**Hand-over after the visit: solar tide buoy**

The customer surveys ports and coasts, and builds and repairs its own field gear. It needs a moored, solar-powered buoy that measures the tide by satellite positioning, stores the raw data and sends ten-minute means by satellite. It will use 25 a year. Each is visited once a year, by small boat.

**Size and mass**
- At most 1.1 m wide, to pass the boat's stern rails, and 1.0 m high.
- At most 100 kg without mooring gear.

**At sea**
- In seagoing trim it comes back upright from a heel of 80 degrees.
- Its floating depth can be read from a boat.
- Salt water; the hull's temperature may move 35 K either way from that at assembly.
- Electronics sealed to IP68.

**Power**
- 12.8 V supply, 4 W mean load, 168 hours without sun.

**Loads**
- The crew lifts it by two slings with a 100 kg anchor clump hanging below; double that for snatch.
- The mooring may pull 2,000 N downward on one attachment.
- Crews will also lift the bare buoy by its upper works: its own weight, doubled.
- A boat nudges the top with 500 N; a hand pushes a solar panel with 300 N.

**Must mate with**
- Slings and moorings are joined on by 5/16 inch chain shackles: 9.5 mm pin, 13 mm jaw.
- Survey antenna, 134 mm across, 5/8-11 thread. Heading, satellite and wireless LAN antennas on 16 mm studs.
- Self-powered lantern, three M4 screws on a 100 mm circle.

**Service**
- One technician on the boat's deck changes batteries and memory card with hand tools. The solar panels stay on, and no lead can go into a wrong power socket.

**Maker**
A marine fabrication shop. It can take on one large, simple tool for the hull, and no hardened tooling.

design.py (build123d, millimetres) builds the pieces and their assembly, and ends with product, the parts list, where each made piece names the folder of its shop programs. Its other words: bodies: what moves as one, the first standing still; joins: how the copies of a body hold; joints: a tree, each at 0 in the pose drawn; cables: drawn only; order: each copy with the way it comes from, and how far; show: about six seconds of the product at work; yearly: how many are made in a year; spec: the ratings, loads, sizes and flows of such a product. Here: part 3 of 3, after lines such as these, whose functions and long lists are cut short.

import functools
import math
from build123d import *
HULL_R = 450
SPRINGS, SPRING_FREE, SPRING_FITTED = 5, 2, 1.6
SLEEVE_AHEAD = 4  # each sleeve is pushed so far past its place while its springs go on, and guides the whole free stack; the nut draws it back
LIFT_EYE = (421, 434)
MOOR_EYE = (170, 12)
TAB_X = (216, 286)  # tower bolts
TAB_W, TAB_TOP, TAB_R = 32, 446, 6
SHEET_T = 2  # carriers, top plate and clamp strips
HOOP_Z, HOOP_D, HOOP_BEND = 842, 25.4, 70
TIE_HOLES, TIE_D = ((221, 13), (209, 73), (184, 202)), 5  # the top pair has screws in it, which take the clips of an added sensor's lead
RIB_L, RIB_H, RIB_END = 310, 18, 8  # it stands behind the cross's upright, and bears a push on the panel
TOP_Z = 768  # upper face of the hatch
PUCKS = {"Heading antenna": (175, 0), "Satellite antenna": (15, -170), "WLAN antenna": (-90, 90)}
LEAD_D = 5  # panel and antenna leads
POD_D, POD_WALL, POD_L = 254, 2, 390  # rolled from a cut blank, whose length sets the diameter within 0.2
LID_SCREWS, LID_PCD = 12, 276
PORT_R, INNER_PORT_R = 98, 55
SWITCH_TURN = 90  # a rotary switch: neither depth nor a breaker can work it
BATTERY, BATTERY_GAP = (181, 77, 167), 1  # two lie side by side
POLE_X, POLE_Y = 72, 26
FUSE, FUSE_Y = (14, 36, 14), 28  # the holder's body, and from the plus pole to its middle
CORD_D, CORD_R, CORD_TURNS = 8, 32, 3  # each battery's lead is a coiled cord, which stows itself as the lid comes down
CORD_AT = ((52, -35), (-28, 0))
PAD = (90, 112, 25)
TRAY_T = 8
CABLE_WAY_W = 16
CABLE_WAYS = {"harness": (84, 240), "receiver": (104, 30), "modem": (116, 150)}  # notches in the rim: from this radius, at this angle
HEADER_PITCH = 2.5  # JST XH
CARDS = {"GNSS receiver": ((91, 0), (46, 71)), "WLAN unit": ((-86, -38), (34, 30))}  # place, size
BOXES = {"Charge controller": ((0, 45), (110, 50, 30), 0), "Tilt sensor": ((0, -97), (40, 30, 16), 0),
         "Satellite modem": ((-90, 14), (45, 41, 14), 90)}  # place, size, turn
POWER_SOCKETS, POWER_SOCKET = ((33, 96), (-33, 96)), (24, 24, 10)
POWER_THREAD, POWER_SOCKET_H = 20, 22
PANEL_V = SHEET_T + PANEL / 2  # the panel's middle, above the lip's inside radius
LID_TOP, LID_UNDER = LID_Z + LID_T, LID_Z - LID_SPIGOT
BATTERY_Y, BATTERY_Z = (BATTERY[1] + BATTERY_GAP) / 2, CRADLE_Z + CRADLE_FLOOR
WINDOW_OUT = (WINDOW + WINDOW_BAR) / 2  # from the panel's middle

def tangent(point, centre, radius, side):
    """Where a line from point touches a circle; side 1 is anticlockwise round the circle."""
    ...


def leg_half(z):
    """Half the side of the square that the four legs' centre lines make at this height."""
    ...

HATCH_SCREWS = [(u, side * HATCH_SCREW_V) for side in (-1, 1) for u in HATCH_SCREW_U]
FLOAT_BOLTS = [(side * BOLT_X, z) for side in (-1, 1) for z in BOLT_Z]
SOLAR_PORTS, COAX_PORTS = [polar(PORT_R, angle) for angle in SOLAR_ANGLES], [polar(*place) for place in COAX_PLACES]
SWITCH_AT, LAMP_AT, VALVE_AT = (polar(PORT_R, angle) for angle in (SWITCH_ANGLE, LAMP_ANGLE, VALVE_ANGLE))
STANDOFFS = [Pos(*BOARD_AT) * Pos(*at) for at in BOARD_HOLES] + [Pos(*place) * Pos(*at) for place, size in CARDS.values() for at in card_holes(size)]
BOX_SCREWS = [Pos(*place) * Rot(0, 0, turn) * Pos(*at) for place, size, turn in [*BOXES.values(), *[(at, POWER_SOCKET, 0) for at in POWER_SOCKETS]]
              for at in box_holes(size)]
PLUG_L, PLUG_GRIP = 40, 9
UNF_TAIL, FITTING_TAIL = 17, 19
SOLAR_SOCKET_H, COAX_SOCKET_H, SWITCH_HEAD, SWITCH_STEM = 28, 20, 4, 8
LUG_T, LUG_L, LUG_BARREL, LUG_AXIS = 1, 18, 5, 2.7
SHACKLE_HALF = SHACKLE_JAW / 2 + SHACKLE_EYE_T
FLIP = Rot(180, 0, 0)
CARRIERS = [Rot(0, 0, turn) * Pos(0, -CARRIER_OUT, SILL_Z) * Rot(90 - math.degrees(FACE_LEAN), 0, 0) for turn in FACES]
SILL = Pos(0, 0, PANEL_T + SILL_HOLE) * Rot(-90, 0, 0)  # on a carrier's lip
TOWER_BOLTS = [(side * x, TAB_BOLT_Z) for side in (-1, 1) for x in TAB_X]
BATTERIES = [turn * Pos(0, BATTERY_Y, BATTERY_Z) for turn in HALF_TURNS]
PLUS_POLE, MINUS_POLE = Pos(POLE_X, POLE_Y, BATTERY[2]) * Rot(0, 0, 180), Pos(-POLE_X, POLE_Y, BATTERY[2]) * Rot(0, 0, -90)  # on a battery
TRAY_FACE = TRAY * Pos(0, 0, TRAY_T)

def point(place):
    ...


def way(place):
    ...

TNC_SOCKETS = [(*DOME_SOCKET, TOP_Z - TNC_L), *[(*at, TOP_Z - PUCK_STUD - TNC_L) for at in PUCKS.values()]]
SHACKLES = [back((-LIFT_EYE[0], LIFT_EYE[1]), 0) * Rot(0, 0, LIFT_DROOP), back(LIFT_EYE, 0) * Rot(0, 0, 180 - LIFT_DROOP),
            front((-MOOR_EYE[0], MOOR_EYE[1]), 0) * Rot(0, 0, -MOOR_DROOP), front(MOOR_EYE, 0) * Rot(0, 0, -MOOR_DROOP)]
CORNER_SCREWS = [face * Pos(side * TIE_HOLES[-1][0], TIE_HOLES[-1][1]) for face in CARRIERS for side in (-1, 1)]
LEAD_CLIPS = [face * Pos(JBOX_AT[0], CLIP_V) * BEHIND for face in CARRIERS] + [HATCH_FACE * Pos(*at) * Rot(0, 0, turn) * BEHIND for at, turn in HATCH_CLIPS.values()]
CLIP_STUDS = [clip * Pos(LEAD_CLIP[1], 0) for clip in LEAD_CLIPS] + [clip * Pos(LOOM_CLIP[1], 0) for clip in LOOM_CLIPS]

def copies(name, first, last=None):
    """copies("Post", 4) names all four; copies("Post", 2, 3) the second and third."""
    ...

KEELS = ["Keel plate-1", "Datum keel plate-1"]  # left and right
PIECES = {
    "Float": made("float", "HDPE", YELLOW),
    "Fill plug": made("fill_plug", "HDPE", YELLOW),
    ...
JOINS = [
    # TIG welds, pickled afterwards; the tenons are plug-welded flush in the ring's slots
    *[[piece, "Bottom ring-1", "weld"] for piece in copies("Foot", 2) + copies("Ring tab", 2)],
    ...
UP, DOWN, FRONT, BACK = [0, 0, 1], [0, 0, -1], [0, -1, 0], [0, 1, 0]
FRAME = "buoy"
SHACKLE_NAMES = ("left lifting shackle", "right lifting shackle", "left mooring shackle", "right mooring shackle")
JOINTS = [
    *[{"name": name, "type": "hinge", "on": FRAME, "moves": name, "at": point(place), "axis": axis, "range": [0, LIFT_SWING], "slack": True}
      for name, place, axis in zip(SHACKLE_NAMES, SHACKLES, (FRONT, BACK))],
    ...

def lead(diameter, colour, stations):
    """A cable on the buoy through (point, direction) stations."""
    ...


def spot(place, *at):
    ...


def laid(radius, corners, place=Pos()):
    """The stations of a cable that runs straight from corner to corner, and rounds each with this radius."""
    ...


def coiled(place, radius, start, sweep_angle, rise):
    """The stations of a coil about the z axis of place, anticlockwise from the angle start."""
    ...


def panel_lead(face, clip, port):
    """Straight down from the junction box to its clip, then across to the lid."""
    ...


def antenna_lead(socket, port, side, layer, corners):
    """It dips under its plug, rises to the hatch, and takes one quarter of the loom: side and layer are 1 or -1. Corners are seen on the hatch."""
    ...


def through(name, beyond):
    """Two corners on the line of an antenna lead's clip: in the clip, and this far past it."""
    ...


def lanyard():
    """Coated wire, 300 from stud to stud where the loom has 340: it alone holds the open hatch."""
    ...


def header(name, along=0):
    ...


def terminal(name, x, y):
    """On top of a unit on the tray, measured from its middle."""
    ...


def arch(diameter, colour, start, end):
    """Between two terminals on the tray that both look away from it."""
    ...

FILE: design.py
def lid_lead(diameter, colour, port, tail, gap, way, end, high):
    """From a fitting's tail across the tray's back, this gap off it; through a notch (name, out, across); and over the face at this height."""
    start, level = spot(TRAY_FACE.inverse(), *port, LID_TOP - tail), -TRAY_T - gap
    radius, angle = CABLE_WAYS[way[0]]
    notch = spot(Rot(0, 0, angle), radius + way[1], way[2])
    across = [(start.X, start.Y, level), (notch.X, notch.Y, level)] if math.dist((start.X, start.Y), (notch.X, notch.Y)) > CABLE_WAY_W else []
    return lead(diameter, colour, laid(4 * diameter, [start, *across, (notch.X, notch.Y, high), (*end[:2], high), end], TRAY_FACE))


def battery_cord(battery, centre, socket):
    """Two cores in one sheath, from the fuse holder's cord grip round the coil and up into the plug."""
    start, end = spot(battery * PLUS_POLE, 0, FUSE_Y, FUSE[2]), spot(TRAY_FACE, *socket, POWER_SOCKET_H - PLUG_GRIP + PLUG_L)
    low, high = start.Z + CORD_BEND, end.Z - CORD_BEND
    onto, off = tangent((start.X, start.Y), centre, CORD_R, 1), tangent((end.X, end.Y), centre, CORD_R, -1)
    first, last = (math.degrees(math.atan2(y - centre[1], x - centre[0])) for x, y in (onto, off))
    coil = coiled(Pos(*centre, low), CORD_R, first, 360 * CORD_TURNS + (last - first) % 360, high - low)
    return lead(CORD_D, "black", [*laid(CORD_BEND, [start, (start.X, start.Y, low), (*onto, low)])[:-1], *coil,
                                  *laid(CORD_BEND, [(*off, high), (end.X, end.Y, high), end])[1:]])


def minus_core(battery):
    """The cord's second core runs on from the cord grip, along the battery's lid beside the pad, to the minus pole."""
    z, grip = BATTERY[2] + LUG_AXIS, (POLE_X - FUSE[0] / 2, POLE_Y - FUSE_Y)
    corners = [(LUG_L - POLE_X, POLE_Y, z), (PAD[0] / 2 + 7, POLE_Y, z), (PAD[0] / 2 + 7, grip[1], z), (*grip, z)]
    return lead(3.6, "black", laid(13, corners, battery))


def socket_core(colour, socket, side):
    """From the side of a battery socket to the controller, whose battery terminals take both sockets' cores."""
    start, end = (socket[0] + 4 * side, socket[1] - POWER_SOCKET[1] / 2, POWER_SOCKET[2] / 2), terminal("Charge controller", 8 * side + math.copysign(2, socket[0]), 2)
    y, top = start[1] - 11, end[2] + 14 + 2.5 * side
    return lead(3.6, colour, laid(11, [start, (start[0], y, start[2]), (start[0], y, top), (*end[:2], top), end], TRAY_FACE))


def mousing(name, place):
    """Seizing wire through the pin's eye and round a leg of the bow: the pin can't unscrew"""
    eye = ((0, 0, SHACKLE_HALF + 9), (0, 1, 0))
    stations = [eye, ((11, 6.5, 18), (0.6, 0, -0.8)), ((16, 0, 6), (0, -1, 0)), ((11, -6.5, 18), (-0.6, 0, 0.8)), eye]
    return {"d": 1, "finish": "stainless steel", "through": [[name, point(place * Pos(*at)), way(place * Location(Plane(at, z_dir=run)))] for at, run in stations]}


SOLAR_TOP, COAX_TOP = LID_TOP + SOLAR_SOCKET_H - PLUG_GRIP + PLUG_L, LID_TOP + COAX_SOCKET_H - PLUG_GRIP + PLUG_L
LEAD_BEND, CORD_BEND, LOOM_HALF = 4 * LEAD_D, 3 * CORD_D, LEAD_D / 2
HARNESS = [header("J1", (2 * k - 5) * HEADER_PITCH) for k in range(6)]  # pairs of pins: four panels, lamp, switch

# Supply. Nothing is driven, and there is no emergency stop: the on/off switch cuts every load in the pod.
#   The lid's six two-core leads end in one keyed 12-way plug on J1, which fits no other header and stays in at service.
#   PV, 18 V, 4 x 0.85 A: each panel, two-core lead, underwater plug and socket, J1 pins 1 to 8, a blocking diode each, J5, charge controller.
#   Battery, 12.8 V, 60 Ah, eight days at 4 W: two batteries, each with a 15 A fuse on its plus pole, boots on both poles, a sheathed 2 x 2.5 mm2 cord
#     and a keyed, touch-proof plug; two sockets on the tray; charge controller (10 A, low-voltage cut-off).
#   Load, 12.8 V, 0.31 A in the mean: the controller's load output, J6, fuse F1 of 2 A, J1 pins 11 and 12, on/off switch, converters U1 and U2.
#   5 V, 1 A (U1): satellite modem on J9, 0.45 A while it sends.
#   3.3 V, 2 A (U2), 1.15 A at the peak: logger U3 and its 32 GB card (0.11), GNSS receiver and both its antennas on J8 (0.65), tilt sensor on J10 (0.03),
#     WLAN unit on J11 (0.35 in a burst), lamp on J1 pins 9 and 10 (0.01), lit while the switch is on.
#   Each antenna: TNC plug, 50 ohm coaxial lead, N plug and socket with a colour ring of their own, SMA lead to its radio, which also feeds the antenna's amplifier.
#   The modem's 32 dBm reach the nearer GNSS antenna, 170 away, at about +1 dBm, and its amplifier, behind the filter, at -59 dBm.
#     The logger wakes the modem only between two 10-minute means, and the same line (J8, pin 5) blanks those epochs in the receiver's record.
#   The lantern has its own cell and battery.
CABLES = [
    *[panel_lead(*ends) for ends in zip(CARRIERS, LEAD_CLIPS, SOLAR_PORTS)],
    antenna_lead(TNC_SOCKETS[0], COAX_PORTS[0], 1, -1, [24]),
    antenna_lead(TNC_SOCKETS[1], COAX_PORTS[1], -1, -1, [*through("Heading antenna", 30), -6]),
    antenna_lead(TNC_SOCKETS[2], COAX_PORTS[2], -1, 1, [*through("Satellite antenna", -10), 20]),
    antenna_lead(TNC_SOCKETS[3], COAX_PORTS[3], 1, 1, [*through("WLAN antenna", 30), 8]),
    lanyard(),
    lid_lead(3, "grey", SOLAR_PORTS[0], UNF_TAIL, 20, ("harness", 0, -4), HARNESS[0], 34),
    lid_lead(3, "grey", SOLAR_PORTS[1], UNF_TAIL, 16, ("harness", -2, 0), HARNESS[2], 34),
    lid_lead(3, "grey", SOLAR_PORTS[2], UNF_TAIL, 12, ("harness", 0, 4), HARNESS[3], 34),
    lid_lead(3, "grey", SOLAR_PORTS[3], UNF_TAIL, 0, ("harness", PORT_R - CABLE_WAYS["harness"][0], 0), HARNESS[1], 38),
    lid_lead(2.5, "green", LAMP_AT, FITTING_TAIL, 8, ("harness", 9, 4), HARNESS[4], 42),
    lid_lead(3, "red", SWITCH_AT, FITTING_TAIL, 16, ("harness", 22, 4), HARNESS[5], 46),
    lid_lead(2.5, "brown", COAX_PORTS[0], FITTING_TAIL, 6, ("receiver", 0, -3), terminal("GNSS receiver", -6, 22), 30),
    lid_lead(2.5, "brown", COAX_PORTS[1], FITTING_TAIL, 10, ("receiver", 10, -3), terminal("GNSS receiver", 8, -22), 30),
    lid_lead(2.5, "brown", COAX_PORTS[2], FITTING_TAIL, 10, ("modem", -2, 0), terminal("Satellite modem", -8, 12), 28),
    lid_lead(2.5, "brown", COAX_PORTS[3], FITTING_TAIL, 10, ("harness", 22, -4), terminal("WLAN unit", -4, -6), 30),
    *[battery_cord(*ends) for ends in zip(BATTERIES, CORD_AT, POWER_SOCKETS)],
    *[minus_core(battery) for battery in BATTERIES],
    *[socket_core(colour, socket, side) for socket in POWER_SOCKETS for colour, side in (("red", 1), ("black", -1))],
    arch(3.6, "grey", header("J5"), terminal("Charge controller", 22, -10)),
    arch(3.6, "red", header("J6"), terminal("Charge controller", 42, -10)),
    arch(3, "grey", header("J8"), terminal("GNSS receiver", -6, -6)),
    arch(3, "grey", header("J9"), terminal("Satellite modem", 6, 4)),
    arch(3, "grey", header("J10"), terminal("Tilt sensor", 0, 0)),
    arch(3, "grey", header("J11"), terminal("WLAN unit", -2, 6)),
    *[mousing(name, place) for name, place in zip(SHACKLE_NAMES, SHACKLES)],
]


def put(names, heading, travel):
    return {"put": [names] if isinstance(names, str) else names, "from": heading, "travel": travel}


def put_by(name, stations):
    """Along straight moves between these points, from its place outward."""
    return {"put": [name], "path": [[round(v, 1) for v in end - start] for start, end in zip(stations, stations[1:])]}


def put_on_stud(name, k):
    """Down the middle of the open tower, and across onto a clip's stud on the back of a carrier."""
    seat, clear = (spot(CLIP_STUDS[k - 1], 0, 0, out) for out in (0, 2 * RIB_H))
    return put_by(name, [seat, clear, Vector(0, 0, clear.Z), Vector(0, 0, HOOP_Z)])


def bolt_up(bolts, washers, nuts, travel, springs=()):
    """Washers and bolts from the front; springs, washers and lock nuts from the back."""
    ahead = {sleeve: [0, SLEEVE_AHEAD, 0] for sleeve in copies("Bolt sleeve", len(FLOAT_BOLTS))}
    return [put(washers[::2], FRONT, 15), put(bolts, FRONT, travel), *[{**put(layer, BACK, 40), "aside": ahead} for layer in springs],
            put(washers[1::2], BACK, 25), put(nuts, BACK, 25)]


def float_steps(k, inward, outward):
    return {"group": f"float {k}", "steps": [
        {"put": [f"Float-{k}"]},
        put(copies("Ear liner", 4 * k - 3, 4 * k), outward, 200),
        {"put": [f"Foam core-{k}"], "in_place": "poured"},
        put(copies("Fill plug", 2 * k - 1, 2 * k), inward, 20),
        put(f"Draught plate-{k}", outward, 40)]}


def carrier_steps(k):
    welded = [f"Carrier rib-{k}", f"Clip stud-{k}", *(copies("Clip stud", 9, 10) if k == 4 else [])]
    return {"group": f"carrier {k}", "steps": [{"put": [f"Carrier-{k}"]}, put(welded, way(CARRIERS[k - 1] * FLIP), 15),
                                               put(copies("Rivet nut", 9 * k - 8, 9 * k), way(CARRIERS[k - 1]), 15)]}


def battery_steps(k):
    """Fuse, cord and boots go on at the bench, so that a battery has nothing live and bare when it enters the pod."""
    return {"group": f"battery {k}", "steps": [{"put": [f"Battery-{k}"]}, put([f"Terminal fuse-{k}", f"Ring lug-{k}"], UP, 20),
                                               *[put(copies(name, 2 * k - 1, 2 * k), UP, 20) for name in ("Pole washer", "Pole bolt", "Pole boot")]]}


def tower_bolt_steps(k):
    """With its washer on, a tower bolt comes in by the open window of a front carrier. A straight key then drives it from outside, under the lip."""
    x, z = TOWER_BOLTS[k - 1]
    window = CARRIERS[x > 0] * Pos(math.copysign(WINDOW_OUT, x), PANEL_V - WINDOW_OUT)
    stations = [Vector(x, -4, z), Vector(x, -32, z), Vector(math.copysign(TAB_X[0] - TAB_W / 2, x), -32, z), *[(window * Pos(0, 0, out)).position for out in (-40, 150)]]
    return [{"group": f"tower bolt {k}", "steps": [{"put": [f"Deck bolt-{k}"]}, put(f"Washer M10-{k}", BACK, 35)]}, put_by(f"@tower bolt {k}", stations)]


def corner_steps(k):
    """Its nut comes in by the nearest window."""
    face, side, (u, v) = CARRIERS[(k - 1) // 2], (-1) ** k, TIE_HOLES[-1]
    window = (side * WINDOW_OUT, PANEL_V + WINDOW_OUT)
    stations = [(side * u, v, -SHEET_T), (side * u, v, -RIB_H), (*window, -RIB_H), (*window, 150)]
    return [put(f"Corner screw-{k}", way(face), 15), put_by(f"Corner nut-{k}", [spot(face, *at) for at in stations])]


def panel_steps(k):
    out, along, back_down = (way(CARRIERS[k - 1] * turn) for turn in (Pos(), SILL, SILL * FLIP))
    three, nine = (3 * k - 2, 3 * k), (9 * k - 8, 9 * k)
    return [put(f"Solar panel-{k}", out, 40), put_on_stud(f"Lead clip-{k}", k), put_on_stud(f"Clip nut-{k}", k), put(copies("Panel tape", *three), out, 30),
            put(copies("Spacer strip", *three), out, 30), put(copies("Clamp strip", *three), out, 30), put(copies("Panel screw", *nine), out, 30),
            put(f"Sill bar-{k}", out, 40), put(copies("Sill screw", *three), along, 30),
            {"put": copies("Sill nut", *three), "path": [[round(v * 18, 1) for v in back_down], [round(v * 260, 1) for v in out]]}]


# Every screw, nut and post that has no lock nut, jam nut, wire or spring washer is set with medium-strength threadlocker, which is not listed as a join
# The float bolts are tightened to 20 N m, which their sleeves bear; the tower bolts to 35 N m, with an 8 mm key 200 long.
# Tower and panels stay on for good, and batteries and lid go in through the top as they do at service. For service: six hatch screws; the hatch is stood
# on the deck, on its lanyard; eight plugs and twelve lid screws in plain sight. The lid, 5 kg with its tray, is lifted by its handle until it is clear
# of the tower, on 800 of coiled cord, and only there are the two battery plugs undone. Card, fuse and desiccant then lie open on the tray.
TOP_WAY = TOP_Z + 100 - BATTERY_Z
ORDER = [
    {"put": ["Bottom ring-1"]},
    put(copies("Foot", 2) + copies("Ring tab", 2), DOWN, 20),
    put(KEELS, UP, 100),
    put(copies("Eye bush", 2), FRONT, 15), put(copies("Eye bush", 3, 4), BACK, 15),
    *bolt_up(copies("Ring bolt", 2), copies("Washer M12", 4), copies("Lock nut M12", 5, 6), 45),
    float_steps(1, BACK, FRONT), put("@float 1", FRONT, 300),
    float_steps(2, FRONT, BACK), put("@float 2", BACK, 300),
    put(copies("Bolt sleeve", 4), FRONT, 260),
    *bolt_up(copies("Float bolt", 4), copies("Float washer", 8), copies("Lock nut M12", 4), 200,
             [copies("Seat washer", 4), *[copies("Disc spring", 4 * k + 1, 4 * k + 4) for k in range(SPRINGS)]]),

    {"group": "pod floor", "steps": [{"put": ["Pod floor-1"]}, put(copies("Weld stud", 4), UP, 20), put("Anode stud-1", DOWN, 20)]},
    {"group": "clamp", "steps": [{"put": ["Battery clamp-1"]}, put("Battery pad-1", DOWN, 30)]},
    {"group": "tray", "steps": [
        {"put": ["Tray-1"]},
        put(copies("Standoff", len(STANDOFFS)), DOWN, 20),
        put(["Main board-1", *[f"{name}-1" for name in CARDS]], DOWN, 30),
        put(copies("Card screw", len(STANDOFFS)), DOWN, 20),
        put([f"{name}-1" for name in BOXES] + copies("Battery socket", 2), DOWN, 40),
        put(copies("Box screw", len(BOX_SCREWS)), DOWN, 40),
        put("Desiccant-1", DOWN, 40)]},
    {"group": "lid", "steps": [
        {"put": ["Pod lid-1"]},
        put(copies("Lid stud", 4), DOWN, 20), put(copies("Lid stud", 5, 6), UP, 20),
        put(copies("Port O-ring", 5) + copies("Fitting O-ring", 5) + ["Lamp O-ring-1"], UP, 15),
        put(copies("Solar socket", 4) + copies("Coax socket", 4) + ["Relief valve-1", "Status lamp-1"], UP, 40),
        put(["Switch-1", "Switch button-1"], UP, 40),
        put(copies("Port nut", 5) + copies("Fitting nut", 5) + ["Lamp nut-1"], DOWN, 25),
        put("Lid handle-1", UP, 40), put(copies("Handle nut", 2), UP, 60),
        put(copies("Hanger", 4), DOWN, 25), put("@tray", DOWN, 60), put(copies("Tray leg", 4), DOWN, 40),
        put(copies("Battery plug", 2), DOWN, 40)]},
    {"group": "pod", "steps": [
        {"put": ["Pod shell-1"]},
        put("@pod floor", DOWN, 50),
        put("Pod flange-1", UP, 30),
        put(copies("Pod ear", 2), BACK, 40),
        put("Dowel-1", UP, 20),
        put(["Anode-1", "Anode insert-1"], DOWN, 30), put("Washer M10-9", DOWN, 30), put("Anode nut-1", DOWN, 30),
        put("Ballast-1", UP, POD_L), put(copies("Post", 4), UP, POD_L), put("Battery cradle-1", UP, POD_L)]},
    put("@pod", UP, 400),
    *bolt_up(copies("Pod bolt", 2), copies("Washer M10", 5, 8), copies("Lock nut M10", 2), 45),

    *[carrier_steps(k) for k in (1, 2, 3, 4)],
    *[{"group": f"deck tab {k}", "steps": [{"put": [f"Deck tab-{k}"]}, put(f"Deck nut-{k}", BACK, 15)]} for k in (1, 2, 3, 4)],
    {"group": "deck", "steps": [{"put": ["Deck plate-1"]}, *[put(f"@deck tab {k}", UP, 20) for k in (1, 2, 3, 4)]]},
    {"group": "top", "steps": [{"put": ["Top plate-1"]}, put(copies("Hatch nut", len(HATCH_SCREWS)), DOWN, 15)]},
    {"group": "tower", "steps": [
        {"put": ["Hoop-1"]},
        put("@carrier 1", DOWN, 400),
        put("@top", [1, 1, 0], 200),
        *[put(f"@carrier {k}", DOWN, 400) for k in (2, 4)],
        put("Hoop-2", UP, 400),
        put("@carrier 3", way(CARRIERS[2] * SILL * FLIP), 400),  # up its own slope, past the top plate's edge
        put("@deck", DOWN, 60)]},
    put("@tower", UP, 300),
    *[step for k in (2, 1, 4, 3) for step in tower_bolt_steps(k)],
    *[step for k in range(1, len(CORNER_SCREWS) + 1) for step in corner_steps(k)],
    *[step for k in (1, 2, 3, 4) for step in panel_steps(k)],

    *[step for k in (1, 2) for step in (battery_steps(k), put(f"@battery {k}", UP, TOP_WAY))],
    put("@clamp", UP, TOP_WAY), put(copies("Clamp screw", 4), UP, TOP_WAY),
    put("Lid O-ring-1", UP, TOP_WAY), put("@lid", UP, TOP_WAY), put(copies("Lid screw", LID_SCREWS), UP, TOP_WAY),

    {"group": "hatch", "steps": [
        {"put": ["Hatch-1"]},
        put(copies("Clip stud", 5, 8), DOWN, 15),
        put(["Lantern base-1", "Lantern LED optic-1", "Lantern lens-1"], UP, 30),
        put(copies("Lantern screw", 3), UP, 30), put(copies("Lantern nut", 3), DOWN, 20),
        put(["GNSS antenna-1", "Antenna bumper-1"], UP, 30), put("Antenna bolt-1", DOWN, 30),
        put([f"{name}-1" for name in PUCKS], UP, 40), put(copies("Antenna nut", 3), DOWN, 35),
        put(copies("TNC plug", 4), DOWN, 30),
        put([*copies("Lead clip", 5, 7), "Loom clip-1"], DOWN, 15), put("Lanyard eye-1", DOWN, 15), put(copies("Clip nut", 5, 8), DOWN, 15)]},
    # the hatch stands on the deck meanwhile
    *[put_on_stud(name, k) for name, k in (("Loom clip-2", 9), ("Loom clip-3", 10), ("Lanyard eye-2", 9), ("Clip nut-9", 9), ("Clip nut-10", 10))],
    put(copies("Solar plug", 4) + copies("Coax plug", 4), UP, 300),
    put("@hatch", UP, 200), put(copies("Hatch screw", len(HATCH_SCREWS)), UP, 120),
    put(copies("Shackle bow", 2), UP, 50), put(copies("Shackle pin", 2), BACK, 40),
    put(copies("Shackle bow", 3, 4), [1, 0, 0], 50), put(copies("Shackle pin", 3, 4), FRONT, 40),
]

product = {
    "name": "Solar GNSS tide buoy",
    "yearly": 25,
    "pieces": PIECES,
    "bodies": {FRAME: ["Bottom ring-1"], "switch button": ["Switch button-1"],
               **{name: [f"Shackle bow-{k}", f"Shackle pin-{k}"] for k, name in enumerate(SHACKLE_NAMES, 1)}},
    "joins": JOINS,
    "joints": JOINTS,
    "cables": CABLES,
    "order": ORDER,
    "show": [
        {"move": {"on/off switch": SWITCH_TURN}, "seconds": 0.5},
        {"light": True, "seconds": 1},
        {"move": {**{name: 150 for name in SHACKLE_NAMES[:2]}, **{name: -40 for name in SHACKLE_NAMES[2:]}}, "seconds": 1.8},
        {"light": False, "seconds": 0.5},
        {"light": True, "seconds": 0.5},
        {"move": {name: 0 for name in SHACKLE_NAMES}, "seconds": 1.7},
    ],
    "spec": {"size": [2 * HULL_R, 2 * HULL_R, round(HOOP_Z + HOOP_D / 2)], "grams": 89000, "volts": 12.8, "watts": 4, "ip": 68, "run_hours": 168,
             # each lifting eye bears half of buoy, chain and a 100 kg anchor clump, doubled for snatch; the pod its relief valve's setting
             "loads": [*[{"on": keel, "newtons": 2000, "way": UP, "at": [side * LIFT_EYE[0], 0, LIFT_EYE[1]]} for keel, side in zip(KEELS, (-1, 1))],
                       {"in": "Pod shell-1", "bar": 0.34},
                       # the same pull on a mooring eye, and the buoy slung by its two hoops, its weight doubled for snatch
                       {"on": KEELS[1], "newtons": 2000, "way": DOWN, "at": [MOOR_EYE[0], 0, MOOR_EYE[1]]},
                       *[{"on": f"Hoop-{k}", "newtons": 900, "way": UP, "at": [side * leg_half(HOOP_Z) / math.sqrt(2)] * 2 + [HOOP_Z]} for k, side in ((1, -1), (2, 1))],
                       # a boat's nudge on a hoop, and a hand's push on a panel's carrier
                       {"on": "Hoop-1", "newtons": 500, "way": [1, 1, 0], "at": [-leg_half(HOOP_Z) / math.sqrt(2)] * 2 + [HOOP_Z]},
                       {"on": "Carrier-1", "newtons": 300, "way": way(CARRIERS[0] * FLIP), "at": point(CARRIERS[0] * Pos(0, PANEL_V))}]},
}
